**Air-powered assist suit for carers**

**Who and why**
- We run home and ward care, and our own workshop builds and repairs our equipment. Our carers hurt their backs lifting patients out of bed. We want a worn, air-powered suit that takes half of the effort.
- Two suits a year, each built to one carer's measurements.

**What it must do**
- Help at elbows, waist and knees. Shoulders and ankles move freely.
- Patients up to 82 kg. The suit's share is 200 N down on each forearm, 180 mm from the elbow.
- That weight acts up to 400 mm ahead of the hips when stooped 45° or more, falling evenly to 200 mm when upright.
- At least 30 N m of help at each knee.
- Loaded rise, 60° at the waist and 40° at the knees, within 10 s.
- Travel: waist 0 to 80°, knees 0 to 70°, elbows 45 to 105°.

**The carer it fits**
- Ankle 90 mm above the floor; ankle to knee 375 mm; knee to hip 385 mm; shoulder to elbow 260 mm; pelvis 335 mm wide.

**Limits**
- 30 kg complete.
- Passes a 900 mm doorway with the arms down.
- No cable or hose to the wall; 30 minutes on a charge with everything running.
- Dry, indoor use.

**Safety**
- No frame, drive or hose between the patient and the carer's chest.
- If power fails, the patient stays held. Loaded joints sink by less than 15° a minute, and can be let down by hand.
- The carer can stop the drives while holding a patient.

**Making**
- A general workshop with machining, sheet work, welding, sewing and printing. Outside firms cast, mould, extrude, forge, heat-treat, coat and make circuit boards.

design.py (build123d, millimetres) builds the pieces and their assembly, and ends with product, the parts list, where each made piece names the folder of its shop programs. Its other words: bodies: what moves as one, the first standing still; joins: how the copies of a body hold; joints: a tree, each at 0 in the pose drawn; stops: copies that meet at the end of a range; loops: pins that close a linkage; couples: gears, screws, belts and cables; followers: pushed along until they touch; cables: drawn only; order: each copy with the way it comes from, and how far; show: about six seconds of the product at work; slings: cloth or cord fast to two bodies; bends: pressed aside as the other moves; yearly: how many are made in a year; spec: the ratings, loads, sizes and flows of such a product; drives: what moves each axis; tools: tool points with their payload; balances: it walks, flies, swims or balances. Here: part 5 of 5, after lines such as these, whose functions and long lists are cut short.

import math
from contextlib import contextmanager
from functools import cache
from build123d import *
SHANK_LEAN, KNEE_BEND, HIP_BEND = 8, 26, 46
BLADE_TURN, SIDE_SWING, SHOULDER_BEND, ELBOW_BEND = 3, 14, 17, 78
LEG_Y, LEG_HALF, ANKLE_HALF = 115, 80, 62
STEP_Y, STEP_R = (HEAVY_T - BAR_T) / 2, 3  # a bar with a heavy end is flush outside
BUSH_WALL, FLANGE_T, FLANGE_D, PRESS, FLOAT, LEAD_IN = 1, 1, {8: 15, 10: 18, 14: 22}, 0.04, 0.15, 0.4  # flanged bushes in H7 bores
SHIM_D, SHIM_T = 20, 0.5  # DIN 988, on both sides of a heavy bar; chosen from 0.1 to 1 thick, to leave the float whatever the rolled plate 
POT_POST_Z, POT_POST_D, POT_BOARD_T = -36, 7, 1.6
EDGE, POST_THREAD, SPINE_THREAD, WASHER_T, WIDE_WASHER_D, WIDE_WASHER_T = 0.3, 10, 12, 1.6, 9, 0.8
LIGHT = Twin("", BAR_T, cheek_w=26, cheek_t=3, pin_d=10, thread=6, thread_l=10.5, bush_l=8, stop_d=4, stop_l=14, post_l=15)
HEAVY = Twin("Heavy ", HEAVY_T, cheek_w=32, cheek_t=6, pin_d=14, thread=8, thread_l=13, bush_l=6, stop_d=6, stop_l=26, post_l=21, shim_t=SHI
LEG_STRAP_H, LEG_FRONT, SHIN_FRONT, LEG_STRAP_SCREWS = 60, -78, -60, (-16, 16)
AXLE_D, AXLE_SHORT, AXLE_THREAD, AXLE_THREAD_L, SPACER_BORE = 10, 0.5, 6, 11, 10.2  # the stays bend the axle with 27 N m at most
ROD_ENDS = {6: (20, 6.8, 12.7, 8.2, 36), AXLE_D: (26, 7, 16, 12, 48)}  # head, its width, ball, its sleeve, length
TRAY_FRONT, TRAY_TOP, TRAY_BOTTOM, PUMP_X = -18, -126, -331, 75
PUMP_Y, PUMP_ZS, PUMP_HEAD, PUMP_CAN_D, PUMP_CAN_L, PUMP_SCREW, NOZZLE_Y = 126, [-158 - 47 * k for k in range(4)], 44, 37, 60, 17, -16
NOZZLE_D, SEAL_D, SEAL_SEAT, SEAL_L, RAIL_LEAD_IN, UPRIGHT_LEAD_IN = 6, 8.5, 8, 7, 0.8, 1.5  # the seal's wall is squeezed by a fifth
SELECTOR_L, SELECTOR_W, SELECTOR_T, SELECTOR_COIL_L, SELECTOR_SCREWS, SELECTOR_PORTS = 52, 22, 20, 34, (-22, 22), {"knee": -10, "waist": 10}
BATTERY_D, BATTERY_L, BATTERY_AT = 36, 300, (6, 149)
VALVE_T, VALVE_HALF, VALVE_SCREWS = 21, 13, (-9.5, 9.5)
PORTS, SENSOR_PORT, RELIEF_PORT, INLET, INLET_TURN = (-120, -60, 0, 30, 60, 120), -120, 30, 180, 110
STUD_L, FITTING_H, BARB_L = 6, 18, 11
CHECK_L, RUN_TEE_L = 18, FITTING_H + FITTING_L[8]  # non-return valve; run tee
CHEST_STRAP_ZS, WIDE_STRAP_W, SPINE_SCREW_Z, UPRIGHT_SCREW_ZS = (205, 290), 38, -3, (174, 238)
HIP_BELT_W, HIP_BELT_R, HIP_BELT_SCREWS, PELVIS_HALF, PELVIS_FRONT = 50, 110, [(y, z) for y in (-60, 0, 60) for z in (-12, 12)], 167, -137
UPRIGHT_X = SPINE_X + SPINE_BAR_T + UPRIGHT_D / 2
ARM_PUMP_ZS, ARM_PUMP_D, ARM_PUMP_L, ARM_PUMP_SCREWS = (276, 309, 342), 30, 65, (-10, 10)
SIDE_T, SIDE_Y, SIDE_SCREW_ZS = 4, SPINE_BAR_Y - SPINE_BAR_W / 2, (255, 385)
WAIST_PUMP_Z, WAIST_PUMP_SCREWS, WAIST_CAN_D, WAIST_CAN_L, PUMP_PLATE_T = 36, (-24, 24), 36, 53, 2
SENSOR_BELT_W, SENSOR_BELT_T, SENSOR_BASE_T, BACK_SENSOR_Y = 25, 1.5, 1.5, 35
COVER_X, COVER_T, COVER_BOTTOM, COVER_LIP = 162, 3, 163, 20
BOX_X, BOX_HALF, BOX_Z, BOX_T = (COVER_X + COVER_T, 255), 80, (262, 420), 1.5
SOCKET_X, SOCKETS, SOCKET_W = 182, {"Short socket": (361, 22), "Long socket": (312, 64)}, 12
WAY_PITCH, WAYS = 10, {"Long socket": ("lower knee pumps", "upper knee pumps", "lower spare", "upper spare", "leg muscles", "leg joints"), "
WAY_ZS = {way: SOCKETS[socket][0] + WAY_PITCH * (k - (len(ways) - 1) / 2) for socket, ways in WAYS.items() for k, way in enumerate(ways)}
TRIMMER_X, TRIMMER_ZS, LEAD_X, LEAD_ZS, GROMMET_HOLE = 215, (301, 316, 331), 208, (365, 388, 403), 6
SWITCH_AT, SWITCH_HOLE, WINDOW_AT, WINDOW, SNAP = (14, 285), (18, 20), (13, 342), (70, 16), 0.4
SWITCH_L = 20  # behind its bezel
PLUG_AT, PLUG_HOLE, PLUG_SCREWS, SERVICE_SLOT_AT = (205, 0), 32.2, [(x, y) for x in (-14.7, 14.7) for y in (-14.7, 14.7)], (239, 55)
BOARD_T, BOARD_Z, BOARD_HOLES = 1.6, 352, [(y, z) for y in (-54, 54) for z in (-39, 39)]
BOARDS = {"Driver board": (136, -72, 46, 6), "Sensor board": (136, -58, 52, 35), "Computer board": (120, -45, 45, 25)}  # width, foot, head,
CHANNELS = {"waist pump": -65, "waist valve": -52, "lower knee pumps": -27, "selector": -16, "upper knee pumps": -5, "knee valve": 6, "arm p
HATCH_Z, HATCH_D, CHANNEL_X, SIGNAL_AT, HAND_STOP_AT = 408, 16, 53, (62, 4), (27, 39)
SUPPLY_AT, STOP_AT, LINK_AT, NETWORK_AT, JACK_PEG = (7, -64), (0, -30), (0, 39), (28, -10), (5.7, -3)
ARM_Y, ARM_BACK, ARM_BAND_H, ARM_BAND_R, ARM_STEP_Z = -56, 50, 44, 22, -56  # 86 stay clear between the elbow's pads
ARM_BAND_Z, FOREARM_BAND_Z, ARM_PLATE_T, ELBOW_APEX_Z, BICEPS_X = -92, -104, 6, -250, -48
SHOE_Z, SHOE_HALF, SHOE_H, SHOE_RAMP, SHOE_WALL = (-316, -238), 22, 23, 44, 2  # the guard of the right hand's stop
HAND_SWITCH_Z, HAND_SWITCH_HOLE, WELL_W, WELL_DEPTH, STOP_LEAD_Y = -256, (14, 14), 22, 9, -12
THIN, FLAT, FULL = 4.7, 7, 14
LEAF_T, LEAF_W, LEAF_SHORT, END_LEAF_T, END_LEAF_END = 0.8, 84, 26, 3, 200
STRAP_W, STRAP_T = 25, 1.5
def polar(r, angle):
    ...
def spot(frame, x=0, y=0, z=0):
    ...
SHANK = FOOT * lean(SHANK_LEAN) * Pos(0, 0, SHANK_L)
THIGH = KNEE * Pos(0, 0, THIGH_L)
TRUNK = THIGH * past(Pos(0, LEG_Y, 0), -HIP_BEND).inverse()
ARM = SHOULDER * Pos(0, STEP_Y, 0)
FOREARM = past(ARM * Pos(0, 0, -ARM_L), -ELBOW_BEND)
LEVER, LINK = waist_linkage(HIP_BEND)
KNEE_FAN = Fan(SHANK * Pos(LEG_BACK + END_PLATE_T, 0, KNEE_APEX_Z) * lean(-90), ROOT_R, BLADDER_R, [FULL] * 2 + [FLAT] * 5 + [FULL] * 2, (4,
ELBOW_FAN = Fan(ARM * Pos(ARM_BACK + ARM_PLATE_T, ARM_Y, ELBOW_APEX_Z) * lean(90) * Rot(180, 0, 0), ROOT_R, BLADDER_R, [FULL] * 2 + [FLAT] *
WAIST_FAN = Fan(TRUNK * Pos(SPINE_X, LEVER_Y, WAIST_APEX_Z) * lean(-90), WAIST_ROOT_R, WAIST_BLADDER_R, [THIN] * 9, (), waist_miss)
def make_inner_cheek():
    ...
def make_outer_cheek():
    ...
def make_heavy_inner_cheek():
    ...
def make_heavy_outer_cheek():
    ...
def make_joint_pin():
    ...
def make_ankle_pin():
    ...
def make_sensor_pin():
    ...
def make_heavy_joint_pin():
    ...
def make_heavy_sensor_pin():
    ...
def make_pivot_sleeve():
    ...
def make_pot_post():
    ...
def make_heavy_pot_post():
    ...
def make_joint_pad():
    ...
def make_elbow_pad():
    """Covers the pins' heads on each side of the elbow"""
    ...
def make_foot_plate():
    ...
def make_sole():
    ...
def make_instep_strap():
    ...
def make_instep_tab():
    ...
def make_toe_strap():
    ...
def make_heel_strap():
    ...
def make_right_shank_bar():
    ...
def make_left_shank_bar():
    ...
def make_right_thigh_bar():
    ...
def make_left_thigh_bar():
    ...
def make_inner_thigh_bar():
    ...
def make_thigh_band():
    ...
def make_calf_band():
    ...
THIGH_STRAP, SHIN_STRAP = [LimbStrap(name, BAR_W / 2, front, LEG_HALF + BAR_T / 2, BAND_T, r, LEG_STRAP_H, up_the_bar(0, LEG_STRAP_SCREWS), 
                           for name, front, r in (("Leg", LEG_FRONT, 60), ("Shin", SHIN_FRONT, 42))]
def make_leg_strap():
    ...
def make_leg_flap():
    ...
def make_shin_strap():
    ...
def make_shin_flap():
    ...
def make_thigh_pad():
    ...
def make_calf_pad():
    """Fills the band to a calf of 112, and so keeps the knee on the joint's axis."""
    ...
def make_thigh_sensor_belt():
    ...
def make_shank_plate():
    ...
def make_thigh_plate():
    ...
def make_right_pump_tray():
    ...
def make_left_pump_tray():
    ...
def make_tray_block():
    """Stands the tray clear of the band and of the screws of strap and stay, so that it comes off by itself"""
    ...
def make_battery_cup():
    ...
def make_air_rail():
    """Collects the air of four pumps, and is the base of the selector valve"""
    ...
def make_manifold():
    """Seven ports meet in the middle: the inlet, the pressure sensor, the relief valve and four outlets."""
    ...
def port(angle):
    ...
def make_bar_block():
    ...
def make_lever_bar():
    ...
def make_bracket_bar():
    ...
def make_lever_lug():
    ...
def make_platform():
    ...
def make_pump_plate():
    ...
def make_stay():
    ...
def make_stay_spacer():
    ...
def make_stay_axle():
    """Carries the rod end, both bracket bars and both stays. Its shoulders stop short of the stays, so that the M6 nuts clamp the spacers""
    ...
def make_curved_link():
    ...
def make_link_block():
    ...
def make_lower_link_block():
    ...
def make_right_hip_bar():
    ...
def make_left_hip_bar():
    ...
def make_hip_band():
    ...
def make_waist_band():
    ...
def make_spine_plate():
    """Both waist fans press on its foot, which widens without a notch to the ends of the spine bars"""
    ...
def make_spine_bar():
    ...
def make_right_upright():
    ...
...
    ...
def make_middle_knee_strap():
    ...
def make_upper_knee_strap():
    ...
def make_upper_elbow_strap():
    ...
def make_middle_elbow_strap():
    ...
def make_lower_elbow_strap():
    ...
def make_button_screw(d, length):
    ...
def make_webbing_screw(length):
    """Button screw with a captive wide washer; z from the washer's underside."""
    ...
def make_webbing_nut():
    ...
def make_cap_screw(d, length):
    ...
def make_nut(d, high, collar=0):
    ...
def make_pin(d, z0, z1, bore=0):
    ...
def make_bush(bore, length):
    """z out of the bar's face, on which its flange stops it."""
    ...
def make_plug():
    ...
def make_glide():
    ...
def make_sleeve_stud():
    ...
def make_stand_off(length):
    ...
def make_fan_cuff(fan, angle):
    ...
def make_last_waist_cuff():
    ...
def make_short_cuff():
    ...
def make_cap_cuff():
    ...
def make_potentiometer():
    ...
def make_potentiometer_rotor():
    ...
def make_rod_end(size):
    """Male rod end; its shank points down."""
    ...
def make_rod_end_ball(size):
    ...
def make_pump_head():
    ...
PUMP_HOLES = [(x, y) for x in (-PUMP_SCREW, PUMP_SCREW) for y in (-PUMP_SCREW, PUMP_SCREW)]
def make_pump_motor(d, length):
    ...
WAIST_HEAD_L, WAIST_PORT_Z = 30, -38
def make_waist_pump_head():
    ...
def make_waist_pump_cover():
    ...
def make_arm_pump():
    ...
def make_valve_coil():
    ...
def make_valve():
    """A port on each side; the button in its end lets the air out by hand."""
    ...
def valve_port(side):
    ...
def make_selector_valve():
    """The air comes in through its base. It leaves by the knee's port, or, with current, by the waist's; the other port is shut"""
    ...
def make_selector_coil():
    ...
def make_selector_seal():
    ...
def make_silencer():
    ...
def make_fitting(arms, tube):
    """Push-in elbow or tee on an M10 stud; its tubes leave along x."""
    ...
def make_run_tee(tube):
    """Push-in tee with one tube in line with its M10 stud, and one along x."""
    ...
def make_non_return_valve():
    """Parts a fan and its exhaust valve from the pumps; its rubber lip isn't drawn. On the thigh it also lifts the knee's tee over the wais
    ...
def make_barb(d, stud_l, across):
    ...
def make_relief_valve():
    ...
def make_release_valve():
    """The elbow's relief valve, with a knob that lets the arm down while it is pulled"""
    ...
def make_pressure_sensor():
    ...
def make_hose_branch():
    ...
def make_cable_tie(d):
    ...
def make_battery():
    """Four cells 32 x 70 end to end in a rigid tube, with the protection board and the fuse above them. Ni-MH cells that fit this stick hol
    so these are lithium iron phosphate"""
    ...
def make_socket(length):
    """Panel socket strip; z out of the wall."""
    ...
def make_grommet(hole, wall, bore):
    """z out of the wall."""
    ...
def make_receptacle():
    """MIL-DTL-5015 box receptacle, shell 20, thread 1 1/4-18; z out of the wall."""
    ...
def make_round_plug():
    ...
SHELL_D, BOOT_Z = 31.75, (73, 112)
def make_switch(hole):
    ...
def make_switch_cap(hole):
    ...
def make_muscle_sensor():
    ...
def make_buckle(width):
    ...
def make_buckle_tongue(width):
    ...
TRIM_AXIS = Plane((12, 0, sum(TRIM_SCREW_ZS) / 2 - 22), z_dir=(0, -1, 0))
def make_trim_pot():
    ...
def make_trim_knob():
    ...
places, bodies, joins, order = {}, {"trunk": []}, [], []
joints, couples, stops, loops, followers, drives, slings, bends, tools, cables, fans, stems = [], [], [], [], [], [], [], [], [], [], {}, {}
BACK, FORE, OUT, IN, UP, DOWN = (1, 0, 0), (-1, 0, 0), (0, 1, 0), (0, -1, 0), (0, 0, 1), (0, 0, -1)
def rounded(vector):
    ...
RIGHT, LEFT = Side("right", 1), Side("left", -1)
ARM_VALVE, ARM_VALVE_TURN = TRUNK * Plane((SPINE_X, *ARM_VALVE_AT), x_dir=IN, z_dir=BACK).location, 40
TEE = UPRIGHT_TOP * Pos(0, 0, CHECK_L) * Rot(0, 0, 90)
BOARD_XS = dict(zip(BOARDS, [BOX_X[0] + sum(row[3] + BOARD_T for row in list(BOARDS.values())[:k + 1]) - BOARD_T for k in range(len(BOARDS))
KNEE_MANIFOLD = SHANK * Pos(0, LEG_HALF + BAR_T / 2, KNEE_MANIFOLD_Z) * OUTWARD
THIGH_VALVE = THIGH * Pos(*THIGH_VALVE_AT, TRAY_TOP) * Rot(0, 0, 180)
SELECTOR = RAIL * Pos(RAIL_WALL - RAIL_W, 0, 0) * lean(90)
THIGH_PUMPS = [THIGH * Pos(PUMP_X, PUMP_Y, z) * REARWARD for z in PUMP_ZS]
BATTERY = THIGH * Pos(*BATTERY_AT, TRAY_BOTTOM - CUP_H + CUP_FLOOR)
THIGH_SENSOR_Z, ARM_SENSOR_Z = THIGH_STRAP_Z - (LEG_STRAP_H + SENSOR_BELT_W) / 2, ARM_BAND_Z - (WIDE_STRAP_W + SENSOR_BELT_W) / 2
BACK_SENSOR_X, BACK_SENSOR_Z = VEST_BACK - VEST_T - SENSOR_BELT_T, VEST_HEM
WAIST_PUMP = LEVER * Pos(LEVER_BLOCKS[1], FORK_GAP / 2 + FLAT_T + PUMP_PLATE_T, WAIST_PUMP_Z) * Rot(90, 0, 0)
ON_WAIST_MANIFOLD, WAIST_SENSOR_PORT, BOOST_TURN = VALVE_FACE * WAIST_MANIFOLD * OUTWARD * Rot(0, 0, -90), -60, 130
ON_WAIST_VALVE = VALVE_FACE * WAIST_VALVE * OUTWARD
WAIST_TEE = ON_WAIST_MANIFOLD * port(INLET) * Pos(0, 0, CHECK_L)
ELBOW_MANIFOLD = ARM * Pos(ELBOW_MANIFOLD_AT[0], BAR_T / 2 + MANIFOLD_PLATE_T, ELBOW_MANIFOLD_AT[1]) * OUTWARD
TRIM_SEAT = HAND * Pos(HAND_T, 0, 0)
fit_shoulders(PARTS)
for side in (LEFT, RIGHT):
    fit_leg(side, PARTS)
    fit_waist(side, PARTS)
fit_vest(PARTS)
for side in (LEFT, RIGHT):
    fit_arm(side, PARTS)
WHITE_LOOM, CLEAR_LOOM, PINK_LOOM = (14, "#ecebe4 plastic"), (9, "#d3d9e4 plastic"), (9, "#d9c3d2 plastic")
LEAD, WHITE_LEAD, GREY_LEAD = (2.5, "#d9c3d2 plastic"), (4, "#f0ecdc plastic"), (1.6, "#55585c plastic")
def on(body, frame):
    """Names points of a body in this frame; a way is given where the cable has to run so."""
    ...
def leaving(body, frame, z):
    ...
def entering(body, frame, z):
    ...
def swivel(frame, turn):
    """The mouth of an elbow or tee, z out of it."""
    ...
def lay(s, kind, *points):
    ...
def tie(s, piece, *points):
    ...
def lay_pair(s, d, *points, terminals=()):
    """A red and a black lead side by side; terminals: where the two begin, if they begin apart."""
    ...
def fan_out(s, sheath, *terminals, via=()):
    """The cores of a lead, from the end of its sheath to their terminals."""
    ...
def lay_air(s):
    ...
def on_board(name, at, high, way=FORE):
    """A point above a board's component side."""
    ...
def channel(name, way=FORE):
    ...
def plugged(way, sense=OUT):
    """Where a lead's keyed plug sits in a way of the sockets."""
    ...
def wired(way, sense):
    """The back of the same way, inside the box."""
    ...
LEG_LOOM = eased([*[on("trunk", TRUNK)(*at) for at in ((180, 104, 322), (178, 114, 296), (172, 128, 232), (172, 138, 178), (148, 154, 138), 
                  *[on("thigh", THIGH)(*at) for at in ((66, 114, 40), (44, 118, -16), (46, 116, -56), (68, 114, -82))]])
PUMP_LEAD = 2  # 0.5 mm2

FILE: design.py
def lay_power(s):
    trunk, thigh, lever = on("trunk", TRUNK), on("thigh", THIGH), on("lever", LEVER)

    def into_boot(x):
        return trunk(PLUG_AT[0] + 3 * x, 8, 122), trunk(PLUG_AT[0] + x, 3, BOX_Z[0] - BOOT_Z[1], UP)

    def motor(body, frame, d, length, way):
        return [on(body, frame)(k * (d / 2 - 5), 0, length + 3, way) for k in (1, -1)]

    bight = [lever(*at) for at in ((113, 72, 74), (168, 72, 68), (212, 52, 60), (216, 16, 86), (176, -2, 90), (124, -6, 64), (80, -22, 38))]
    lay_pair(s, 3.4, leaving("thigh", BATTERY, BATTERY_L + 3), thigh(24, 145, -48), thigh(58, 137, -16), thigh(80, 128, 28), trunk(102, 226, -42), trunk(119, 212, 12), trunk(128, 196, 80),
             trunk(150, 180, 116), trunk(186, 158, 119), trunk(216, 132, 103), *bight, *into_boot(4))
    arch, terminals = [lever(*at) for at in ((184, -40, 92), (168, -34, 128), (122, -30, 112), (88, -36, 54))], motor("lever", WAIST_PUMP, WAIST_CAN_D, WAIST_CAN_L, (0, 1, 0))
    lay_pair(s, 3, *arch, *into_boot(0), terminals=terminals)
    if s is LEFT:  # bonds the pump's can to the plug's shell
        lay(s, (2, "#f0ecdc plastic"), on("lever", WAIST_PUMP)(WAIST_CAN_D / 2, 0, WAIST_CAN_L - 4, BACK), lever(194, -40, 60), lever(192, -38, 104), lever(170, -34, 135), lever(118, -30, 118),
            lever(80, -34, 58), *into_boot(-2))
    lay_pair(s, 2.5, on("trunk", ON_WAIST_VALVE)(52, 9, 12, BACK), trunk(216, 118, 74), lever(96, 26, 44), lever(70, -12, 30), *into_boot(-4))

    fork, behind = LEG_LOOM[-1], PUMP_X + PUMP_CAN_L + 30
    lay(s, WHITE_LOOM, *LEG_LOOM)
    tie(s, "Cable tie", *[LEG_LOOM[k] for k in (4, 7, 9)])
    for way in ("lower knee pumps", "upper knee pumps"):
        lay(s, WHITE_LEAD, plugged(way), trunk(179, 104, WAY_ZS[way] - 24), trunk(172, 128, 222), *LEG_LOOM[3:])
    lay(s, PINK_LOOM, fork, thigh(112, 116, -94), thigh(152, 122, -124), thigh(behind, PUMP_Y, -170), thigh(behind, PUMP_Y, -230), thigh(behind - 4, PUMP_Y, -282))
    for at, z in zip(THIGH_PUMPS, PUMP_ZS):
        lay_pair(s, PUMP_LEAD, thigh(behind - 6, PUMP_Y, z + 22, (3, 0, 9)), terminals=motor("thigh", at, PUMP_CAN_D, PUMP_CAN_L, UP))
    lay_pair(s, 1.6, on("thigh", THIGH_VALVE)(30, 0, VALVE_T + 2, UP), thigh(22, 114, -84), fork)
    lay_pair(s, 1.6, on("thigh", SELECTOR)(SELECTOR_L / 2 + SELECTOR_COIL_L, 0, SELECTOR_T / 2, BACK), thigh(-14, 116, -146), thigh(-26, 120, -122), thigh(-18, 120, -94), thigh(22, 120, -80), fork)

    hatch = [trunk(150, 3, 388), trunk(BOX_X[0], 3, HATCH_Z, BACK), trunk(188, 20, 406), trunk(200, 40, 392)]
    for z in ARM_PUMP_ZS:
        lay_pair(s, 1.6, trunk(UPRIGHT_X, SIDE_Y - SIDE_T - ARM_PUMP_L, z, IN), trunk(132, 10, z + 14), *hatch, trunk(201, 50, 374), channel("arm pumps"))
    lay_pair(s, 1.6, on("trunk", ARM_VALVE)(33, 0, VALVE_T + 2, UP), trunk(136, 10, 240), trunk(140, 3, 320), *hatch, channel("arm valve"))


def lay_signals(s):
    trunk, thigh, shank, arm, fore = on("trunk", TRUNK), on("thigh", THIGH), on("shank", SHANK), on("upper arm", ARM), on("forearm", FOREARM)
    pot_y, heavy_pot_y, pad_z = LIGHT.pot_y + POT_BOARD_T, HEAVY.pot_y + POT_BOARD_T - STEP_Y, -22

    def gauge(body, manifold, angle=SENSOR_PORT):
        return entering(body, manifold * port(angle), 26)

    shoulder, fork, joined = arm(30, 30, -30), arm(20, 18, -122), trunk(170, 112, 352, (-5, 8, -3))
    for way, loom in (("arm joints", joined), ("biceps", joined), ("leg muscles", LEG_LOOM[1]), ("leg joints", LEG_LOOM[0])):
        lay(s, WHITE_LEAD, plugged(way), loom)
    lay(s, CLEAR_LOOM, joined, trunk(146, 140, 343), on("blade", TRUNK)(128, 176, 338),
        on("corner", TRUNK)(118, 228, 352), on("corner", TRUNK)(90, 272, 370), arm(46, 44, 8), shoulder, arm(22, 20, -76), fork)
    lay(s, LEAD, shoulder, arm(16, 38, -38), arm(0, heavy_pot_y, pad_z - 4, (-4, -9, 4)))
    lay(s, LEAD, fork, arm(5, 18, -142), gauge("upper arm", ELBOW_MANIFOLD))
    lay(s, LEAD, fork, arm(-18, 20, -150), arm(-40, 40, -205), fore(4, 58, 14), fore(4, 44, -12), fore(0, pot_y, pad_z, (-1, -9, -3)))
    lay(s, GREY_LEAD, fork, arm(-22, 14, -140), arm(-40, -14, -150), arm(BICEPS_X + 1, ARM_Y, ARM_SENSOR_Z - 9, UP))
    hand = on("forearm", TRIM_SEAT)
    to_knob = hand(12, 15, -250), hand(20, 0, TRIM_AXIS.origin.Z, (-3, 0, -9))
    to_stop = hand(7, STOP_LEAD_Y + 8, -205), hand(4, STOP_LEAD_Y, SHOE_Z[1], DOWN)
    lay(s, LEAD, arm(-40, 40, -205), fore(-6, 62, 0), fore(26, 44, -60), fore(62, 6, -150), *(to_knob if s is LEFT else to_stop))
    if s is RIGHT:
        fan_out(s, to_stop[-1], *[hand(SHOE_H / 2, HAND_SWITCH.origin.Y - SWITCH_L, HAND_SWITCH_Z + z, OUT) for z in (3, -3)], via=[hand(4, STOP_LEAD_Y - 1, HAND_SWITCH_Z + 8)])

    fork, knee = LEG_LOOM[-2][:2] + (None,), thigh(-34, 100, -335)
    lay(s, LEAD, *LEG_LOOM[:10], thigh(42, 120, -12), thigh(18, 120, -26), thigh(0, LEG_HALF + heavy_pot_y, pad_z, (-7, -9, 0)))
    lay(s, WHITE_LEAD, fork, thigh(4, 122, -68), thigh(-44, 118, -92), thigh(-66, 104, -150), thigh(-56, 96, -230), knee)
    lay(s, LEAD, knee, shank(-44, 106, 30), shank(-22, 122, -4), shank(0, LEG_HALF + pot_y, pad_z, (4, -9, -4)))
    lay(s, LEAD, knee, shank(-62, 96, 26), shank(-52, 93, -6), gauge("shank", KNEE_MANIFOLD))
    spare = [thigh(-62 + x, 118 + k / 2, -158 + z) for k in range(13) for x, z in [polar(18 + k, 90 * k + 90)]]
    lay(s, GREY_LEAD, thigh(-44, 118, -92), *spare, thigh(-98, 84, -190), thigh(-92, 40, -300), thigh(-76, 8, -318), thigh(LEG_FRONT + 3, 0, THIGH_SENSOR_Z - 9, UP))

    lay(s, LEAD, *LEG_LOOM[:7], trunk(104, 188, 38), trunk(98, 165, 22), gauge("trunk", ON_WAIST_MANIFOLD, WAIST_SENSOR_PORT))
    lay(s, GREY_LEAD, *LEG_LOOM[:3], trunk(162, 138, 150), trunk(118, 136, 116), trunk(66, 120, 112), trunk(58, 60, 112), trunk(BACK_SENSOR_X - 1, BACK_SENSOR_Y, BACK_SENSOR_Z - 9, UP))
    if s is LEFT:  # they unplug from the clear loom, and lie in a service loop inside
        for k, z in enumerate(LEAD_ZS):
            y = 64 + 3 * k
            lay(s, (2.5, "#b9c7ae plastic"), on_board("Sensor board", (SIGNAL_AT[0], SIGNAL_AT[1] - 10), 14, (9, 4, -4)), trunk(230, y + 1, 316), trunk(238, y, 290), trunk(247, y, 316), trunk(245, y, z - 22),
                trunk(224, y + 1, z + 3), trunk(LEAD_X, BOX_HALF - 1, z, OUT), trunk(LEAD_X - 4, BOX_HALF + 12, z), trunk(186, 102, z - 10), joined)
    else:  # the network lead is parked in a spare way of the socket, which has no wires behind it
        lay(s, (3.5, "black plastic"), trunk(BOX_X[1] - 3, NETWORK_AT[0], BOARD_Z + NETWORK_AT[1], BACK), trunk(276, 44, 330), trunk(268, 80, 312), trunk(215, 104, 306), trunk(188, 94, 307),
            plugged("lower spare", IN))


def lay_box(s):
    """Leads inside the control box, each on a keyed plug. The sockets stay with the boards when the box is lifted off; what is fast in the box hangs on service loops"""
    trunk = on("trunk", TRUNK)
    for name, way in (("lower knee pumps",) * 2, ("selector", "lower knee pumps"), ("upper knee pumps",) * 2, ("knee valve", "upper knee pumps")):
        lay_pair(s, PUMP_LEAD, wired(way, (4, -9, 2)), trunk(199, 62, BOARD_Z + CHANNELS[name] - 18), channel(name, (-9, 0, 3)))
    for way, dz in (("leg muscles", -9), ("leg joints", -3), ("arm joints", 3), ("biceps", 9)):
        z = WAY_ZS[way]
        lay(s, (2, LEAD[1]), wired(way, (7, -9, 0)), trunk(197, 68, z + 2), trunk(208, 73, z + 5), trunk(226, 73, z + 8), on_board("Sensor board", (SIGNAL_AT[0], SIGNAL_AT[1] + dz), 14, (-5, -9, 0)))

    def service_loop(x):
        """Up between the sensor board and the computer, and down again."""
        return trunk(x - 17, 6, BOX_Z[0] + 10, (4, 1, 9)), trunk(x - 1, 10, 298), trunk(x, 12, 340), trunk(x, 28, 360), trunk(x, 44, 340), trunk(x - 1, 44, 298), trunk(208, 44, x + 60)

    lay_pair(s, 3.4, *service_loop(216), trunk(200, 22, 282), on_board("Driver board", SUPPLY_AT, 11, (-8, -5, 0)))
    for name, x in (("waist pump", 223), ("waist valve", 228)):
        lay_pair(s, PUMP_LEAD, *service_loop(x), channel(name, (-8, 3, 3)))
    if s is RIGHT:
        lay_pair(s, 1.4, wired("biceps", (5, -9, 0)), trunk(196, 58, 372), trunk(196, 38, 384), on_board("Driver board", HAND_STOP_AT, 9))
        sheath = trunk(212, 0, 286, (9, 6, -3))
        lay(s, (3, "black plastic"), on_board("Driver board", STOP_AT, 12, (7, 2, 6)), trunk(201, 16, 352), trunk(201, 0, 378), trunk(201, -18, 356), trunk(199, -8, 302), sheath)
        fan_out(s, sheath, *[trunk(BOX_X[1] - SWITCH_L, SWITCH_AT[0] + y, SWITCH_AT[1], BACK) for y in (-5, 0, 5)])  # the contact, and the lamp's return
        for lower, upper in zip(BOARDS, list(BOARDS)[1:]):  # the 26-way ribbon
            lay(s, (1, "#9a9da3 plastic"), on_board(lower, LINK_AT, 9, UP), trunk(BOARD_XS[upper] - 4, LINK_AT[0], BOX_Z[1] - 9, BACK), on_board(upper, LINK_AT, 9, DOWN))


for side in (LEFT, RIGHT):
    for harness in (lay_air, lay_power, lay_signals, lay_box):
        harness(side)


def pose(hips=(HIP_BEND,) * 2, knees=(KNEE_BEND,) * 2, elbow=ELBOW_BEND, shoulder=SHOULDER_BEND, blade=BLADE_TURN, side=SIDE_SWING):
    move = {}
    for s, hip, knee in zip((LEFT, RIGHT), hips, knees):
        for name, value in (("hip", (hip - HIP_BEND) / 2), ("knee", (knee - KNEE_BEND) / 2), ("elbow", (elbow - ELBOW_BEND) / 2), ("shoulder", (shoulder - SHOULDER_BEND) / 2),
                            ("side swing", (side - SIDE_SWING) / 2), ("shoulder blade", blade - BLADE_TURN), ("ankle", knee - KNEE_BEND - hip + HIP_BEND)):
            move[s.named(name)] = value
        for name, fan, bend in (("knee", KNEE_FAN, knee), ("elbow", ELBOW_FAN, elbow), ("waist", WAIST_FAN, hip)):
            swell = fan.swell(bend)
            move.update({hinge: round(angle * (swell - 1), 2) + 0.0 for hinge, angle in zip(fans[s.named(name)], fan.angles)})
    return move


BARE, BLACK, CLOTH, WEBBING = "aluminium", "black paint", "#e9e5da cloth", "#f3f1e8 cloth"
PLATE, SHEET = "aluminium 6061-T6", "aluminium 5052-H32"
MADE = {
    (PLATE, BARE): ["Inner cheek", "Outer cheek", "Heavy inner cheek", "Heavy outer cheek", "Pot post", "Heavy pot post", "Right thigh bar", "Left thigh bar", "Inner thigh bar", "Shank plate",
                    "Tray block", "Air rail", "Bar block", "Lever bar", "Bracket bar", "Lever lug", "Platform", "Stay spacer", "Link block", "Lower link block", "Spine plate", "Spine bar", "Right upright",
                    "Left upright", "Valve plate", "Cover post", "Box post", "Crossbar", "Blade bar", "Right upper arm bar", "Left upper arm bar", "Inner arm bar", "Forearm bar",
                    "Thigh band", "Calf band", "Arm band", "Arm plate", "Manifold plate", "Hand plate", "Elbow end leaf", "Web clamp", "Waist web clamp"],
    (SHEET, BARE): ["Foot plate", "Right shank bar", "Left shank bar", "Thigh plate", "Right pump tray", "Left pump tray", "Pump plate", "Stay", "Hip band", "Waist band", "Back cover",
                    "Socket frame", "Right hip bar", "Left hip bar", "Right corner bar", "Left corner bar", "Forearm tail", "Leaf", "Waist leaf", "Strap plate", "Knee end leaf",
                    "Link plate", "Link seat"],
    (PLATE, "#85878a paint"): ["Curved link"],
    (SHEET, BLACK): ["Side plate", "Hood"],
    (SHEET, "white paint"): ["Control box", "Hose guard"],
    ("stainless steel 303", "stainless steel"): ["Joint pin", "Sensor pin", "Heavy joint pin", "Heavy sensor pin", "Ankle pin", "Pivot sleeve"],
    ("alloy steel 42CrMo4", "blackened steel"): ["Stay axle"],
    ("acetal (POM)", "white plastic"): ["Battery cup"],
    ("PA12", "black plastic"): ["Stop guard"],
    (PLATE, "white paint"): ["Manifold"],
    ("rubber", "#1f8a62 rubber"): ["Sole"],
    ("foam", "black foam"): ["Back pad", "Head pad", "Hand pad", "Thigh pad", "Calf pad", "Joint pad", "Elbow pad"],
    ("leather", "#cdbb98 leather"): ["Forearm sleeve"],
    ("fabric", "#1b2140 cloth"): ["Vest"],
    ("fabric", "#18181a cloth"): ["Hip pad", "Hip belt", "Thigh sensor belt", "Arm sensor belt", "Back sensor belt"],
    ("fabric", "#cdbf9f cloth"): ["Leg strap", "Leg flap", "Shin strap", "Shin flap"],
    ("fabric", "#d9a514 cloth"): ["Instep strap", "Instep tab", "Heel strap"],
    ("fabric", WEBBING): ["Toe strap", "Arm strap", "Arm flap", "Chest strap", "Knee root web", "Elbow root web", "Waist root web", *LIMIT_STRAPS],
    ("FR4", "green"): list(BOARDS),
}
STANDARDS = {"Button screw": "ISO7380", "Brass screw": "ISO7380", "Cap screw": "ISO4762", "Set screw": "ISO4026", "Lock nut": "ISO10511", "Thin nut": "ISO4035",
             "Washer": "ISO7089", "Dowel": "ISO2338"}


def thread(d, start, end, male=False, pitch=None):
    return {"male": male, "d": d, "pitch": pitch or {3: 0.5, 4: 0.7, 5: 0.8, 6: 1, 10: 1.5}[d], "from": rounded(start), "to": rounded(end)}


def stud(d, length):
    return [thread(d, (0, 0, 0), (0, 0, -length), True)]


def bought(name, material, finish, grams, threads=()):
    return {"bought": name, "material": material, "finish": finish, "grams": grams, **({"threads": list(threads)} if threads else {})}


CUFF = bought("air cuff actuator, rubber bladder 90 x 120 in a cloth cover with root flap, barbed stem for 4 mm hose, 0.1 MPa", "fabric", CLOTH, 65)
POT, ROD_END, LOWER_ROD_END = "hollow-shaft potentiometer 10k on its board, 4 mm D-shaft", "rod end M6 male, wide ball", "rod end M10 male, wide ball"
THIGH_PUMP, BIG_PUMP = "diaphragm air pump 12 V 1.2 A, 0.1 MPa, 12 l/min", "twin diaphragm air pump 12 V 1.8 A, 0.1 MPa, 18 l/min"
CONNECTOR, SWITCH, TRIM = "straight plug MIL-DTL-5015 shell 20, 14 poles of 13 A, with clamp and boot", "lit latching push switch 12 V 3 A", "trim potentiometer 10k with bracket and knob"
HAND_STOP, VALVE = "snap-in latching push switch 14 x 14, push to break, 12 V 1 A", "solenoid valve 2/2, 12 V 2.5 W, normally closed, with manual override"
SELECTOR_VALVE = "solenoid diverter valve 3/2, 12 V 2.5 W, 4 mm orifice, 0 to 0.15 MPa at any port, base mounted, with its O-ring 6 x 1.5"
PACK = "LiFePO4 battery pack 12.8 V 6 Ah, 4 cells 32700 in series, stick 36 x 300, with protection board, thermistor, 12.5 A fuse, thermal fuse and keyed plug"
BOUGHT = {
    **{name: CUFF for name in ("Thin cuff", "Flat cuff", "Full cuff", "Short cuff", "Cap cuff", "Last knee cuff", "Last elbow cuff", "Last waist cuff")},
    **{f"Flanged bush {bore}x{length}": bought(f"flanged plain bush, PTFE-lined bronze, {bore} x {bore + 2 * BUSH_WALL} x {length}, flange {FLANGE_D[bore]} x {FLANGE_T}",
                                              "phosphor bronze", "bronze", grams) for bore, length, grams in ((8, 8, 3), (10, 6, 3), (10, 8, 3.5), (14, 6, 4))},
    "Glide": bought("domed slide foot 16 x 16 with M4 stud", "acetal (POM)", "white plastic", 4, stud(4, END_LEAF_T)),
    "Potentiometer": bought(POT, "PBT-GF30", "#e6dfb8 plastic", 5),
    "Potentiometer rotor": bought(POT, "PBT-GF30", "black plastic", 1),
    "Rod end": bought(ROD_END, "steel C45", "zinc steel", 18, [thread(6, (0, 0, -12), (0, 0, -ROD_ENDS[6][-1]), True)]),
    "Rod end ball": bought(ROD_END, "bearing steel 100Cr6", "steel", 6),
    "Lower rod end": bought(LOWER_ROD_END, "steel C45", "zinc steel", 38, [thread(AXLE_D, (0, 0, -19), (0, 0, -ROD_ENDS[AXLE_D][-1]), True)]),
    "Lower rod end ball": bought(LOWER_ROD_END, "bearing steel 100Cr6", "steel", 9),
    "Shim": bought(f"shim ring DIN 988 {HEAVY.pin_d} x {SHIM_D} x {SHIM_T}, chosen to fit", "spring steel", "steel", 0.6),
    **{f"Hardened dowel {twin.stop_d}x{twin.stop_l}": bought(f"hardened dowel pin ISO 8734 {twin.stop_d} m6 x {twin.stop_l}, 60 HRC", "bearing steel 100Cr6", "steel", grams) for twin, grams in ((LIGHT, 1.4), (HEAVY, 5.8))},
    "Pump head": bought(THIGH_PUMP, "PA6-GF30", "black plastic", 95, [thread(3, (*at, 0), (*at, -8)) for at in PUMP_HOLES]),
    "Pump motor": bought(THIGH_PUMP, "steel DC01", "zinc steel", 225),
    "Waist pump head": bought(BIG_PUMP, "PA6-GF30", "black plastic", 130, [thread(3, (x, 0, 0), (x, 0, -8)) for x in WAIST_PUMP_SCREWS]),
    "Waist pump cover": bought(BIG_PUMP, "aluminium A380", "#a9b1b6 paint", 25, [thread(10, (0, 0, WAIST_PORT_Z), (0, 0, WAIST_PORT_Z + STUD_L + 1))]),
    "Waist pump motor": bought(BIG_PUMP, "steel DC01", "zinc steel", 200),
    "Arm pump": bought("diaphragm air pump 12 V 0.4 A, 0.1 MPa, 4 l/min, 30 x 65", "steel DC01", "zinc steel", 85, [thread(3, (0, y, 0), (0, y, 7)) for y in ARM_PUMP_SCREWS]),
    "Exhaust valve": bought(VALVE, "aluminium A380", "aluminium", 30, [thread(10, valve_port(k).position, spot(valve_port(k), z=-STUD_L - 1)) for k in (-1, 1)]),
    "Valve coil": bought(VALVE, "PBT-GF30", "#2a2b2c plastic", 50),
    "Selector valve": bought(SELECTOR_VALVE, "aluminium A380", "aluminium", 50, [thread(10, (x, 0, SELECTOR_T), (x, 0, SELECTOR_T - STUD_L - 1)) for x in SELECTOR_PORTS.values()]),
    "Selector coil": bought(SELECTOR_VALVE, "PBT-GF30", "#2a2b2c plastic", 50),
    "Selector seal": bought(SELECTOR_VALVE, "rubber NBR", "black rubber", 0.1),
    **{name: bought(f"non-return valve M10 male and female with sealant, 18 long, with a rubber lip that opens at 0.002 MPa, air enters at the {end} end", "brass C360", "nickel", 22,
                    stud(10, STUD_L) + [thread(10, (0, 0, CHECK_L), (0, 0, CHECK_L - STUD_L - 1))])
       for name, end in (("Non-return valve", "male"), ("Waist non-return valve", "female"))},
    "Silencer": bought("exhaust silencer M10 with throttle", "HDPE", "white plastic", 4, stud(10, STUD_L)),
    **{f"{kind} fitting {tube}": bought(f"push-in {kind.lower()} fitting M10 with sealant, for {tube} mm tube", "PBT-GF30", "#e4e4e0 plastic", grams, stud(10, STUD_L))
       for kind, tube, grams in (("Elbow", 8, 14), ("Elbow", 10, 18), ("Tee", 8, 17), ("Run tee", 8, 17))},
    "Tee fitting": bought("push-in swivel tee M10 with sealant, for 10 mm tube", "PBT-GF30", "#e4e4e0 plastic", 20, stud(10, STUD_L)),
    "Hose barb": bought("hose barb M5 with sealant, for 4 mm bore", "brass C360", "nickel", 2, stud(5, 4)),
    "Valve barb": bought("hose barb M10 with sealant, for 4 mm bore", "brass C360", "brass", 7, stud(10, STUD_L)),
    "Relief valve": bought("relief valve M5 with sealant, opens at 0.1 MPa, with a 0.1 mm bleed", "brass C360", "nickel", 6, stud(5, 4)),
    "Release valve": bought("relief valve M5 with sealant, opens at 0.1 MPa, with a 0.1 mm bleed and a sprung pull knob that vents through a 0.8 mm throttle", "brass C360", "nickel", 8, stud(5, 4)),
    "Nozzle seal": bought("silicone rubber sleeve 6 x 8.5 x 7", "rubber", "white rubber", 0.2),
    "Hose branch": bought("hose branch for 4 mm bore", "PP", "white plastic", 1),
    "Cable tie": bought("cable tie 3.5 x 100, trimmed", "PA6", "black plastic", 0.3),
    "Pressure sensor": bought("pressure sensor 0 to 0.2 MPa, 3.3 V, M5", "PBT-GF30", "#e0c82a plastic", 9, stud(5, 4)),
    "Battery": bought(PACK, "steel DC01", "#1c7a66 plastic", 660),
    "Battery plug": bought(PACK, "PA6", "black plastic", 5),
    "Nylon set screw M4x10": bought("nylon set screw M4x10", "PA6", "white plastic", 0.2, stud(4, 10)),
    **{name: bought(f"panel socket strip for {length // WAY_PITCH} keyed plugs of 6 poles, 7 A", "PA6", "black plastic", length // 8) for name, (_, length) in SOCKETS.items()},
    "Hatch grommet": bought("snap-in rubber grommet for a 16 mm hole in 3 mm sheet, bore 12", "rubber", "black rubber", 1),
    "Grommet": bought("snap-in rubber grommet for a 6 mm hole in 1.5 mm sheet, bore 3", "rubber", "black rubber", 0.3),
    "Receptacle": bought("box receptacle MIL-DTL-5015 shell 20, 14 poles of 13 A", "aluminium A380", "#39402f paint", 42, [thread(SHELL_D, (0, 0, 8), (0, 0, 17), True, 1.41)]),
    "Round plug": bought(CONNECTOR, "aluminium A380", "#39402f paint", 100, [thread(SHELL_D, (0, 0, 8), (0, 0, 17), pitch=1.41)]),
    "Plug boot": bought(CONNECTOR, "PVC", "#1d5a52 plastic", 8),
    "Power switch": bought(SWITCH, "PA6", "black plastic", 10),
    "Switch cap": bought(SWITCH, "PC", "#e8e020 plastic", 1),
    "Trim pot": bought(TRIM, "steel DC01", "zinc steel", 16),
    "Trim knob": bought(TRIM, "ABS", "black plastic", 4),
    "Stop switch": bought(HAND_STOP, "PA6", "black plastic", 7),
    "Stop button": bought(HAND_STOP, "ABS", "#c8202c plastic", 1),
    "Muscle sensor": bought("muscle hardness sensor: load cell 10 x 3 with a 4 mm dome, on a base 20 x 20, 3.3 V", "stainless steel 304", "stainless steel", 4),
    **{name + half: bought(f"side-release buckle with an adjuster in its tongue, for {width} mm webbing", "acetal (POM)", "black plastic", grams)
       for name, width, grams in (("Buckle", STRAP_W, 4.5), ("Wide buckle", WIDE_STRAP_W, 7), ("Belt buckle", HIP_BELT_W, 10)) for half in ("", " tongue")},
    **{f"{strap.name} strap lap": bought(f"sew-on hook and loop tape, {strap.width} mm, a pair", "fabric", WEBBING, grams) for strap, grams in ((THIGH_STRAP, 6), (SHIN_STRAP, 6), (ARM_STRAP, 3))},
    "Sleeve stud": bought("stick-on dome stud 9 mm", "brass C260", "nickel", 0.6),
    **{f"Webbing screw M3x{length}": bought(f"button screw M3x{length} with captive washer 9 x 0.8", "steel C45", "zinc steel", 1, stud(3, length - WIDE_WASHER_T)) for length in (6, 10, 12)},
    "Webbing nut": bought("lock nut M3 with captive washer 9 x 0.8", "steel C45", "zinc steel", 0.8, [thread(3, (0, 0, 0), (0, 0, WIDE_WASHER_T + 4))]),
    **{f"Stand-off {high} long": bought(f"hexagon stand-off M3 x {high}, male and female", "brass C360", "nickel", round(high / 5),
                                        stud(3, 5) + [thread(3, (0, 0, high), (0, 0, high - min(high - 1, 7)))]) for *_, high in BOARDS.values()},
}
PIECES = {name: {"folder": name.lower().replace(" ", "_"), "material": material, "finish": finish} for (material, finish), names in MADE.items() for name in names}

PIECES |= {name: row for name, row in BOUGHT.items() if name in places}
for name in places.keys() - PIECES.keys():
    kind, size = name.rsplit(" ", 1)
    PIECES[name] = {"bought": f"{STANDARDS[kind]} {size}", "finish": "brass" if kind == "Brass screw" else "zinc steel"}


def air(inlet, outlet):
    return {"of": "air", "bar": 1, "in": inlet, "out": outlet, "bore": 2.5}


def copies(name, piece):
    return [at * piece for at in places[name]]


if __name__ == "__main__":
    assembly = Compound(children=[
        *copies("Spine plate", make_spine_plate()),  # Spine plate
        *copies("Hip band", make_hip_band()),  # Hip band
        *copies("Waist band", make_waist_band()),  # Waist band
        *copies("Spine bar", make_spine_bar()),  # Spine bar
        *copies("Left hip bar", make_left_hip_bar()),  # Left hip bar
        *copies("Lever lug", make_lever_lug()),  # Lever lug
        *copies("Pivot sleeve", make_pivot_sleeve()),  # Pivot sleeve
        *copies("Right hip bar", make_right_hip_bar()),  # Right hip bar
        *copies("Side plate", make_side_plate()),  # Side plate
        *copies("Left upright", make_left_upright()),  # Left upright
        *copies("Valve plate", make_valve_plate()),  # Valve plate
        *copies("Manifold", make_manifold()),  # Manifold
        *copies("Hose guard", make_hose_guard()),  # Hose guard
        *copies("Right upright", make_right_upright()),  # Right upright
        *copies("Crossbar", make_crossbar()),  # Crossbar
        *copies("Blade bar", make_blade_bar()),  # Blade bar
        *copies("Hood", make_hood()),  # Hood
        *copies("Cover post", make_cover_post()),  # Cover post
        *copies("Back cover", make_back_cover()),  # Back cover
        *copies("Box post", make_box_post()),  # Box post
        *copies("Socket frame", make_socket_frame()),  # Socket frame
        *copies("Driver board", make_driver_board()),  # Driver board
        *copies("Sensor board", make_sensor_board()),  # Sensor board
        *copies("Computer board", make_computer_board()),  # Computer board
        *copies("Control box", make_control_box()),  # Control box
        *copies("Heavy inner cheek", make_heavy_inner_cheek()),  # Heavy inner cheek
        *copies("Heavy joint pin", make_heavy_joint_pin()),  # Heavy joint pin
        *copies("Heavy sensor pin", make_heavy_sensor_pin()),  # Heavy sensor pin
        *copies("Thigh band", make_thigh_band()),  # Thigh band
        *copies("Calf band", make_calf_band()),  # Calf band
        *copies("Thigh plate", make_thigh_plate()),  # Thigh plate
        *copies("Left thigh bar", make_left_thigh_bar()),  # Left thigh bar
        *copies("Inner cheek", make_inner_cheek()),  # Inner cheek
        *copies("Joint pin", make_joint_pin()),  # Joint pin
        *copies("Sensor pin", make_sensor_pin()),  # Sensor pin
        *copies("Left shank bar", make_left_shank_bar()),  # Left shank bar
        *copies("Outer cheek", make_outer_cheek()),  # Outer cheek
        *copies("Inner thigh bar", make_inner_thigh_bar()),  # Inner thigh bar
        *copies("Right shank bar", make_right_shank_bar()),  # Right shank bar
        *copies("Link seat", make_link_seat()),  # Link seat
        *copies("Link plate", make_link_plate()),  # Link plate
        *copies("Knee root web", make_knee_root_web()),  # Knee root web
        *copies("Leaf", make_leaf()),  # Leaf
        *copies("Strap plate", make_strap_plate()),  # Strap plate
        *copies("Knee end leaf", make_knee_end_leaf()),  # Knee end leaf
        *copies("Shank plate", make_shank_plate()),  # Shank plate
        *copies("Web clamp", make_web_clamp()),  # Web clamp
        *copies("Lower knee strap", make_lower_knee_strap()),  # Lower knee strap
        *copies("Middle knee strap", make_middle_knee_strap()),  # Middle knee strap
        *copies("Upper knee strap", make_upper_knee_strap()),  # Upper knee strap
        *copies("Leg strap", make_leg_strap()),  # Leg strap
        *copies("Leg flap", make_leg_flap()),  # Leg flap
        *copies("Shin strap", make_shin_strap()),  # Shin strap
        *copies("Shin flap", make_shin_flap()),  # Shin flap
        *copies("Calf pad", make_calf_pad()),  # Calf pad
        *copies("Foot plate", make_foot_plate()),  # Foot plate
        *copies("Ankle pin", make_ankle_pin()),  # Ankle pin
        *copies("Sole", make_sole()),  # Sole
        *copies("Toe strap", make_toe_strap()),  # Toe strap
        *copies("Instep tab", make_instep_tab()),  # Instep tab
        *copies("Instep strap", make_instep_strap()),  # Instep strap
        *copies("Heel strap", make_heel_strap()),  # Heel strap
        *copies("Pot post", make_pot_post()),  # Pot post
        *copies("Bar block", make_bar_block()),  # Bar block
        *copies("Bracket bar", make_bracket_bar()),  # Bracket bar
        *copies("Stay", make_stay()),  # Stay
        *copies("Thigh pad", make_thigh_pad()),  # Thigh pad
        *copies("Thigh sensor belt", make_thigh_sensor_belt()),  # Thigh sensor belt
        *copies("Tray block", make_tray_block()),  # Tray block
        *copies("Left pump tray", make_left_pump_tray()),  # Left pump tray
        *copies("Air rail", make_air_rail()),  # Air rail
        *copies("Battery cup", make_battery_cup()),  # Battery cup
        *copies("Heavy outer cheek", make_heavy_outer_cheek()),  # Heavy outer cheek
        *copies("Heavy pot post", make_heavy_pot_post()),  # Heavy pot post
        *copies("Waist root web", make_waist_root_web()),  # Waist root web
        *copies("Waist leaf", make_waist_leaf()),  # Waist leaf
        *copies("Waist web clamp", make_waist_web_clamp()),  # Waist web clamp
        *copies("Platform", make_platform()),  # Platform
        *copies("Lever bar", make_lever_bar()),  # Lever bar
        *copies("Pump plate", make_pump_plate()),  # Pump plate
        *copies("Curved link", make_curved_link()),  # Curved link
        *copies("Link block", make_link_block()),  # Link block
        *copies("Lower link block", make_lower_link_block()),  # Lower link block
        *copies("Stay axle", make_stay_axle()),  # Stay axle
        *copies("Stay spacer", make_stay_spacer()),  # Stay spacer
        *copies("Right thigh bar", make_right_thigh_bar()),  # Right thigh bar
        *copies("Right pump tray", make_right_pump_tray()),  # Right pump tray
        *copies("Head pad", make_head_pad()),  # Head pad
        *copies("Hip pad", make_hip_pad()),  # Hip pad
        *copies("Back pad", make_back_pad()),  # Back pad
        *copies("Hip belt", make_hip_belt()),  # Hip belt
        *copies("Chest strap", make_chest_strap()),  # Chest strap
        *copies("Vest", make_vest()),  # Vest
        *copies("Back sensor belt", make_back_sensor_belt()),  # Back sensor belt
        *copies("Left corner bar", make_left_corner_bar()),  # Left corner bar
        *copies("Left upper arm bar", make_left_upper_arm_bar()),  # Left upper arm bar
        *copies("Forearm bar", make_forearm_bar()),  # Forearm bar
        *copies("Inner arm bar", make_inner_arm_bar()),  # Inner arm bar
        *copies("Arm band", make_arm_band()),  # Arm band
        *copies("Arm plate", make_arm_plate()),  # Arm plate
        *copies("Hand plate", make_hand_plate()),  # Hand plate
        *copies("Forearm tail", make_forearm_tail()),  # Forearm tail
        *copies("Elbow root web", make_elbow_root_web()),  # Elbow root web
        *copies("Elbow end leaf", make_elbow_end_leaf()),  # Elbow end leaf
        *copies("Upper elbow strap", make_upper_elbow_strap()),  # Upper elbow strap
        *copies("Middle elbow strap", make_middle_elbow_strap()),  # Middle elbow strap
        *copies("Lower elbow strap", make_lower_elbow_strap()),  # Lower elbow strap
        *copies("Forearm sleeve", make_forearm_sleeve()),  # Forearm sleeve
        *copies("Hand pad", make_hand_pad()),  # Hand pad
        *copies("Arm strap", make_arm_strap()),  # Arm strap
        *copies("Arm flap", make_arm_flap()),  # Arm flap
        *copies("Arm sensor belt", make_arm_sensor_belt()),  # Arm sensor belt
        *copies("Manifold plate", make_manifold_plate()),  # Manifold plate
        *copies("Joint pad", make_joint_pad()),  # Joint pad
        *copies("Elbow pad", make_elbow_pad()),  # Elbow pad
        *copies("Stop guard", make_stop_guard()),  # Stop guard
        *copies("Right corner bar", make_right_corner_bar()),  # Right corner bar
        *copies("Right upper arm bar", make_right_upper_arm_bar()),  # Right upper arm bar
        *copies("Flanged bush 14x6", make_bush(14, 6)),  # Flanged bush 14x6
        *copies("Flanged bush 10x6", make_bush(10, 6)),  # Flanged bush 10x6
        *copies("Exhaust valve", make_valve()),  # Exhaust valve
        *copies("Valve coil", make_valve_coil()),  # Valve coil
        *copies("Silencer", make_silencer()),  # Silencer
        *copies("Elbow fitting 10", make_fitting((1,), 10)),  # Elbow fitting 10
        *copies("Arm pump", make_arm_pump()),  # Arm pump
        *copies("Nozzle seal", make_pin(SEAL_D, 0, SEAL_L, bore=NOZZLE_D)),  # Nozzle seal
        *copies("Tee fitting", make_fitting((1, -1), 10)),  # Tee fitting
        *copies("Hose barb", make_barb(5, 4, 7)),  # Hose barb
        *copies("Pressure sensor", make_pressure_sensor()),  # Pressure sensor
        *copies("Relief valve", make_relief_valve()),  # Relief valve
        *copies("Release valve", make_release_valve()),  # Release valve
        *copies("Run tee fitting 8", make_run_tee(8)),  # Run tee fitting 8
        *copies("Valve barb", make_barb(10, STUD_L, 12)),  # Valve barb
        *copies("Flanged bush 8x8", make_bush(8, 8)),  # Flanged bush 8x8
        *copies("Hatch grommet", make_grommet(HATCH_D, COVER_T, 12)),  # Hatch grommet
        *copies("Short socket", make_socket(SOCKETS["Short socket"][1])),  # Short socket
        *copies("Long socket", make_socket(SOCKETS["Long socket"][1])),  # Long socket
        *copies("Stand-off 6 long", make_stand_off(6)),  # Stand-off 6 long
        *copies("Stand-off 35 long", make_stand_off(35)),  # Stand-off 35 long
        *copies("Stand-off 25 long", make_stand_off(25)),  # Stand-off 25 long
        *copies("Power switch", make_switch(SWITCH_HOLE)),  # Power switch
        *copies("Switch cap", make_switch_cap(SWITCH_HOLE)),  # Switch cap
        *copies("Grommet", make_grommet(GROMMET_HOLE, BOX_T, 3)),  # Grommet
        *copies("Receptacle", make_receptacle()),  # Receptacle
        *copies("Round plug", make_round_plug()),  # Round plug
        *copies("Plug boot", make_pin(17, *BOOT_Z, bore=13)),  # Plug boot
        *copies("Flanged bush 10x8", make_bush(10, 8)),  # Flanged bush 10x8
        *copies("Full cuff", make_fan_cuff(KNEE_FAN, FULL)),  # Full cuff
        *copies("Flat cuff", make_fan_cuff(KNEE_FAN, FLAT)),  # Flat cuff
        *copies("Last knee cuff", make_fan_cuff(KNEE_FAN, KNEE_FAN.angles[-1])),  # Last knee cuff
        *copies("Short cuff", make_short_cuff()),  # Short cuff
        *copies("Cap cuff", make_cap_cuff()),  # Cap cuff
        *copies("Webbing screw M3x6", make_webbing_screw(6)),  # Webbing screw M3x6
        *copies("Webbing screw M3x10", make_webbing_screw(10)),  # Webbing screw M3x10
        *copies("Webbing nut", make_webbing_nut()),  # Webbing nut
        *copies("Webbing screw M3x12", make_webbing_screw(12)),  # Webbing screw M3x12
        *copies("Leg strap lap", THIGH_STRAP.lap()),  # Leg strap lap
        *copies("Shin strap lap", SHIN_STRAP.lap()),  # Shin strap lap
        *copies("Buckle", make_buckle(STRAP_W)),  # Buckle
        *copies("Buckle tongue", make_buckle_tongue(STRAP_W)),  # Buckle tongue
        *copies("Elbow fitting 8", make_fitting((1,), 8)),  # Elbow fitting 8
        *copies("Selector valve", make_selector_valve()),  # Selector valve
        *copies("Selector coil", make_selector_coil()),  # Selector coil
        *copies("Selector seal", make_selector_seal()),  # Selector seal
        *copies("Non-return valve", make_non_return_valve()),  # Non-return valve
        *copies("Waist non-return valve", make_non_return_valve()),  # Waist non-return valve
        *copies("Tee fitting 8", make_fitting((1, -1), 8)),  # Tee fitting 8
        *copies("Potentiometer", make_potentiometer()),  # Potentiometer
        *copies("Potentiometer rotor", make_potentiometer_rotor()),  # Potentiometer rotor
        *copies("Muscle sensor", make_muscle_sensor()),  # Muscle sensor
        *copies("Pump head", make_pump_head()),  # Pump head
        *copies("Pump motor", make_pump_motor(PUMP_CAN_D, PUMP_CAN_L)),  # Pump motor
        *copies("Battery", make_battery()),  # Battery
        *copies("Battery plug", make_pin(14, BATTERY_L, BATTERY_L + 3)),  # Battery plug
        *copies("Nylon set screw M4x10", make_pin(4, -10, 0)),  # Nylon set screw M4x10
        *copies("Thin cuff", make_fan_cuff(WAIST_FAN, THIN)),  # Thin cuff
        *copies("Last waist cuff", make_last_waist_cuff()),  # Last waist cuff
        *copies("Waist pump head", make_waist_pump_head()),  # Waist pump head
        *copies("Waist pump cover", make_waist_pump_cover()),  # Waist pump cover
        *copies("Waist pump motor", make_pump_motor(WAIST_CAN_D, WAIST_CAN_L)),  # Waist pump motor
        *copies("Rod end", make_rod_end(6)),  # Rod end
        *copies("Rod end ball", make_rod_end_ball(6)),  # Rod end ball
        *copies("Lower rod end", make_rod_end(AXLE_D)),  # Lower rod end
        *copies("Lower rod end ball", make_rod_end_ball(AXLE_D)),  # Lower rod end ball
        *copies("Shim", make_pin(SHIM_D, -SHIM_T / 2, SHIM_T / 2, bore=HEAVY.pin_d + 0.1)),  # Shim
        *copies("Belt buckle", make_buckle(HIP_BELT_W)),  # Belt buckle
        *copies("Belt buckle tongue", make_buckle_tongue(HIP_BELT_W)),  # Belt buckle tongue
        *copies("Wide buckle", make_buckle(WIDE_STRAP_W)),  # Wide buckle
        *copies("Wide buckle tongue", make_buckle_tongue(WIDE_STRAP_W)),  # Wide buckle tongue
        *copies("Last elbow cuff", make_fan_cuff(ELBOW_FAN, ELBOW_FAN.angles[-1])),  # Last elbow cuff
        *copies("Glide", make_glide()),  # Glide
        *copies("Sleeve stud", make_sleeve_stud()),  # Sleeve stud
        *copies("Trim pot", make_trim_pot()),  # Trim pot
        *copies("Trim knob", make_trim_knob()),  # Trim knob
        *copies("Arm strap lap", ARM_STRAP.lap()),  # Arm strap lap
        *copies("Stop switch", make_switch(HAND_SWITCH_HOLE)),  # Stop switch
        *copies("Stop button", make_switch_cap(HAND_SWITCH_HOLE)),  # Stop button
        *copies("Hose branch", make_hose_branch()),  # Hose branch
        *copies("Cable tie", make_cable_tie(WHITE_LOOM[0])),  # Cable tie
        *copies("Brass screw M3x8", make_button_screw(3, 8)),  # Brass screw M3x8
        *copies("Button screw M3x10", make_button_screw(3, 10)),  # Button screw M3x10
        *copies("Button screw M3x5", make_button_screw(3, 5)),  # Button screw M3x5
        *copies("Button screw M3x6", make_button_screw(3, 6)),  # Button screw M3x6
        *copies("Button screw M3x8", make_button_screw(3, 8)),  # Button screw M3x8
        *copies("Button screw M4x10", make_button_screw(4, 10)),  # Button screw M4x10
        *copies("Button screw M4x12", make_button_screw(4, 12)),  # Button screw M4x12
        *copies("Button screw M4x16", make_button_screw(4, 16)),  # Button screw M4x16
        *copies("Button screw M4x20", make_button_screw(4, 20)),  # Button screw M4x20
        *copies("Button screw M4x30", make_button_screw(4, 30)),  # Button screw M4x30
        *copies("Button screw M4x8", make_button_screw(4, 8)),  # Button screw M4x8
        *copies("Button screw M5x10", make_button_screw(5, 10)),  # Button screw M5x10
        *copies("Button screw M5x12", make_button_screw(5, 12)),  # Button screw M5x12
        *copies("Button screw M5x14", make_button_screw(5, 14)),  # Button screw M5x14
        *copies("Button screw M5x16", make_button_screw(5, 16)),  # Button screw M5x16
        *copies("Button screw M5x20", make_button_screw(5, 20)),  # Button screw M5x20
        *copies("Button screw M6x35", make_button_screw(6, 35)),  # Button screw M6x35
        *copies("Cap screw M3x22", make_cap_screw(3, 22)),  # Cap screw M3x22
        *copies("Cap screw M3x25", make_cap_screw(3, 25)),  # Cap screw M3x25
        *copies("Cap screw M3x30", make_cap_screw(3, 30)),  # Cap screw M3x30
        *copies("Cap screw M4x20", make_cap_screw(4, 20)),  # Cap screw M4x20
        *copies("Cap screw M4x30", make_cap_screw(4, 30)),  # Cap screw M4x30
        *copies("Cap screw M4x35", make_cap_screw(4, 35)),  # Cap screw M4x35
        *copies("Cap screw M5x20", make_cap_screw(5, 20)),  # Cap screw M5x20
        *copies("Cap screw M5x30", make_cap_screw(5, 30)),  # Cap screw M5x30
        *copies("Cap screw M6x35", make_cap_screw(6, 35)),  # Cap screw M6x35
        *copies("Dowel 2.5x6", make_pin(2.5, 0, 6)),  # Dowel 2.5x6
        *copies("Dowel 3x60", make_pin(3, 0, 60)),  # Dowel 3x60
        *copies("Dowel 4x10", make_pin(4, 0, 10)),  # Dowel 4x10
        *copies("Dowel 4x60", make_pin(4, 0, 60)),  # Dowel 4x60
        *copies("Dowel 8x70", make_pin(8, 0, 70)),  # Dowel 8x70
        *copies("Hardened dowel 4x14", make_pin(4, 0, 14)),  # Hardened dowel 4x14
        *copies("Hardened dowel 6x26", make_pin(6, 0, 26)),  # Hardened dowel 6x26
        *copies("Lock nut M3", make_nut(3, 2.4, collar=1.6)),  # Lock nut M3
        *copies("Lock nut M4", make_nut(4, 3.2, collar=1.8)),  # Lock nut M4
        *copies("Lock nut M5", make_nut(5, 4.7, collar=1.5)),  # Lock nut M5
        *copies("Lock nut M6", make_nut(6, 5.2, collar=1.8)),  # Lock nut M6
        *copies("Lock nut M8", make_nut(8, 6.8, collar=2.4)),  # Lock nut M8
        *copies("Set screw M10x8", make_plug()),  # Set screw M10x8
        *copies("Thin nut M6", make_nut(6, 3)),  # Thin nut M6
        *copies("Thin nut M10", make_nut(10, 5)),  # Thin nut M10
        *copies("Washer M3", make_pin(7, 0, 0.5, bore=3.2)),  # Washer M3
        *copies("Washer M6", make_pin(12, 0, WASHER_T, bore=6.4)),  # Washer M6
        *copies("Washer M8", make_pin(16, 0, WASHER_T, bore=8.4)),  # Washer M8
    ])

product = {
    "name": "Pneumatic for carers",
    "yearly": 2,
    "pieces": dict(sorted(PIECES.items())),
    "bodies": bodies,
    "joins": joins,  # screws in tapped holes go in with medium thread-locker
    "joints": joints,
    "couples": couples,
    "loops": loops,
    "followers": followers,
    "stops": stops,
    "slings": slings,
    "bends": bends,
    "drives": drives,
    "tools": tools,
    # 12 V, 8.6 A a side: each 6 Ah pack feeds its own side, through its 12.5 A fuse, a red and black pair (1.5 mm2), two 13 A poles of the round plug and a 16 A relay.
    # The packs meet only behind two diodes, which feed the stop chain: the right hand's guarded stop and the lit switch, in a row, hold both relays in.
    # Either pack below 10.8 V sounds the buzzer and warns the computer; either pack below 9.8 V, unplugged or fused out drops both relays together, and they stay out.
    # Without current the pumps stop and the valves shut, so the trapped air holds the patient: the loaded joints sink by under 10 degrees a minute, through the relief
    # valves' bleeds. The button on each valve lets its fan down by hand, through the throttle; so does the knob at each elbow. A relief valve on each manifold keeps the cuffs under their 0.1 MPa.
    # Each thigh's selector valve gives its four pumps to the knee or, with current, to the waist; in a lift it serves them in turn. Each fan keeps its own exhaust valve.
    # Driver board, for each output a current-limited MOSFET, a flyback diode and a self-resetting fuse: knee pumps in two pairs a side (2.4 A on 3 A; 7 A poles of the long
    # socket, white and pink loom, 0.5 mm2), knee valves and selectors (each 0.2 A on 0.5 A; white loom), waist pumps (1.8 A on 3 A) and waist valves (0.2 A on 0.5 A; both by the round plug, 0.75 mm2),
    # 3 arm pumps a side (1.2 A on 2 A) and arm valves (0.2 A on 0.5 A), both through the hatch in the back cover.
    # 5 V, 1 A, from the driver board's regulator, along the ribbon: sensor board (3.3 V for all sensors) and computer board (3.3 V and 2.5 V).
    # Sensor board: hip and knee potentiometers, knee and waist pressure sensors, thigh and back muscle sensors (long socket, white loom);
    # shoulder and elbow potentiometers, elbow pressure sensors, biceps sensors and the hand's trim knob (short socket, clear loom, which also carries the hand's stop).
    "cables": cables,
    "order": order,
    "show": [
        {"move": pose(hips=(56, 46), knees=(34, 34), shoulder=30, blade=1, side=20), "seconds": 0.8},
        {"move": pose(hips=(62, 62), knees=(44, 44), elbow=60, shoulder=62, blade=6, side=28), "seconds": 1.4},
        {"move": pose(hips=(58, 58), knees=(44, 44), elbow=104, shoulder=30, side=18), "seconds": 1.4},
        {"move": pose(hips=(30, 30), knees=(6, 6), elbow=112, shoulder=10, blade=-2), "seconds": 1.8},
        {"move": pose(), "seconds": 1.2},
    ],
    "balances": True,
    "spec": {"grams": 30000, "volts": 12, "watts": 190, "run_hours": 0.5, "loads": [{"on": tool["on"], "newtons": 200, "way": list(DOWN), "at": tool["at"]} for tool in tools], "flows": [
        air(RIGHT.point(THIGH_PUMPS[0], 0, NOZZLE_Y, -PUMP_HEAD - 4), RIGHT.point(SELECTOR, 0, 0, 2)),
        air(RIGHT.point(swivel(WAIST_TEE, BOOST_TURN), 0, 0, 5), RIGHT.point(ON_WAIST_MANIFOLD * port(60), 0, 0, BARB_L - 2)),
        air(RIGHT.point(TRUNK, UPRIGHT_X, SIDE_Y + 2, ARM_PUMP_ZS[0]), RIGHT.point(TEE, 0, 0, 2)),
        air(RIGHT.point(KNEE_MANIFOLD * port(INLET), 0, 0, 2), RIGHT.point(KNEE_MANIFOLD * port(0), 0, 0, BARB_L - 2))]},
}
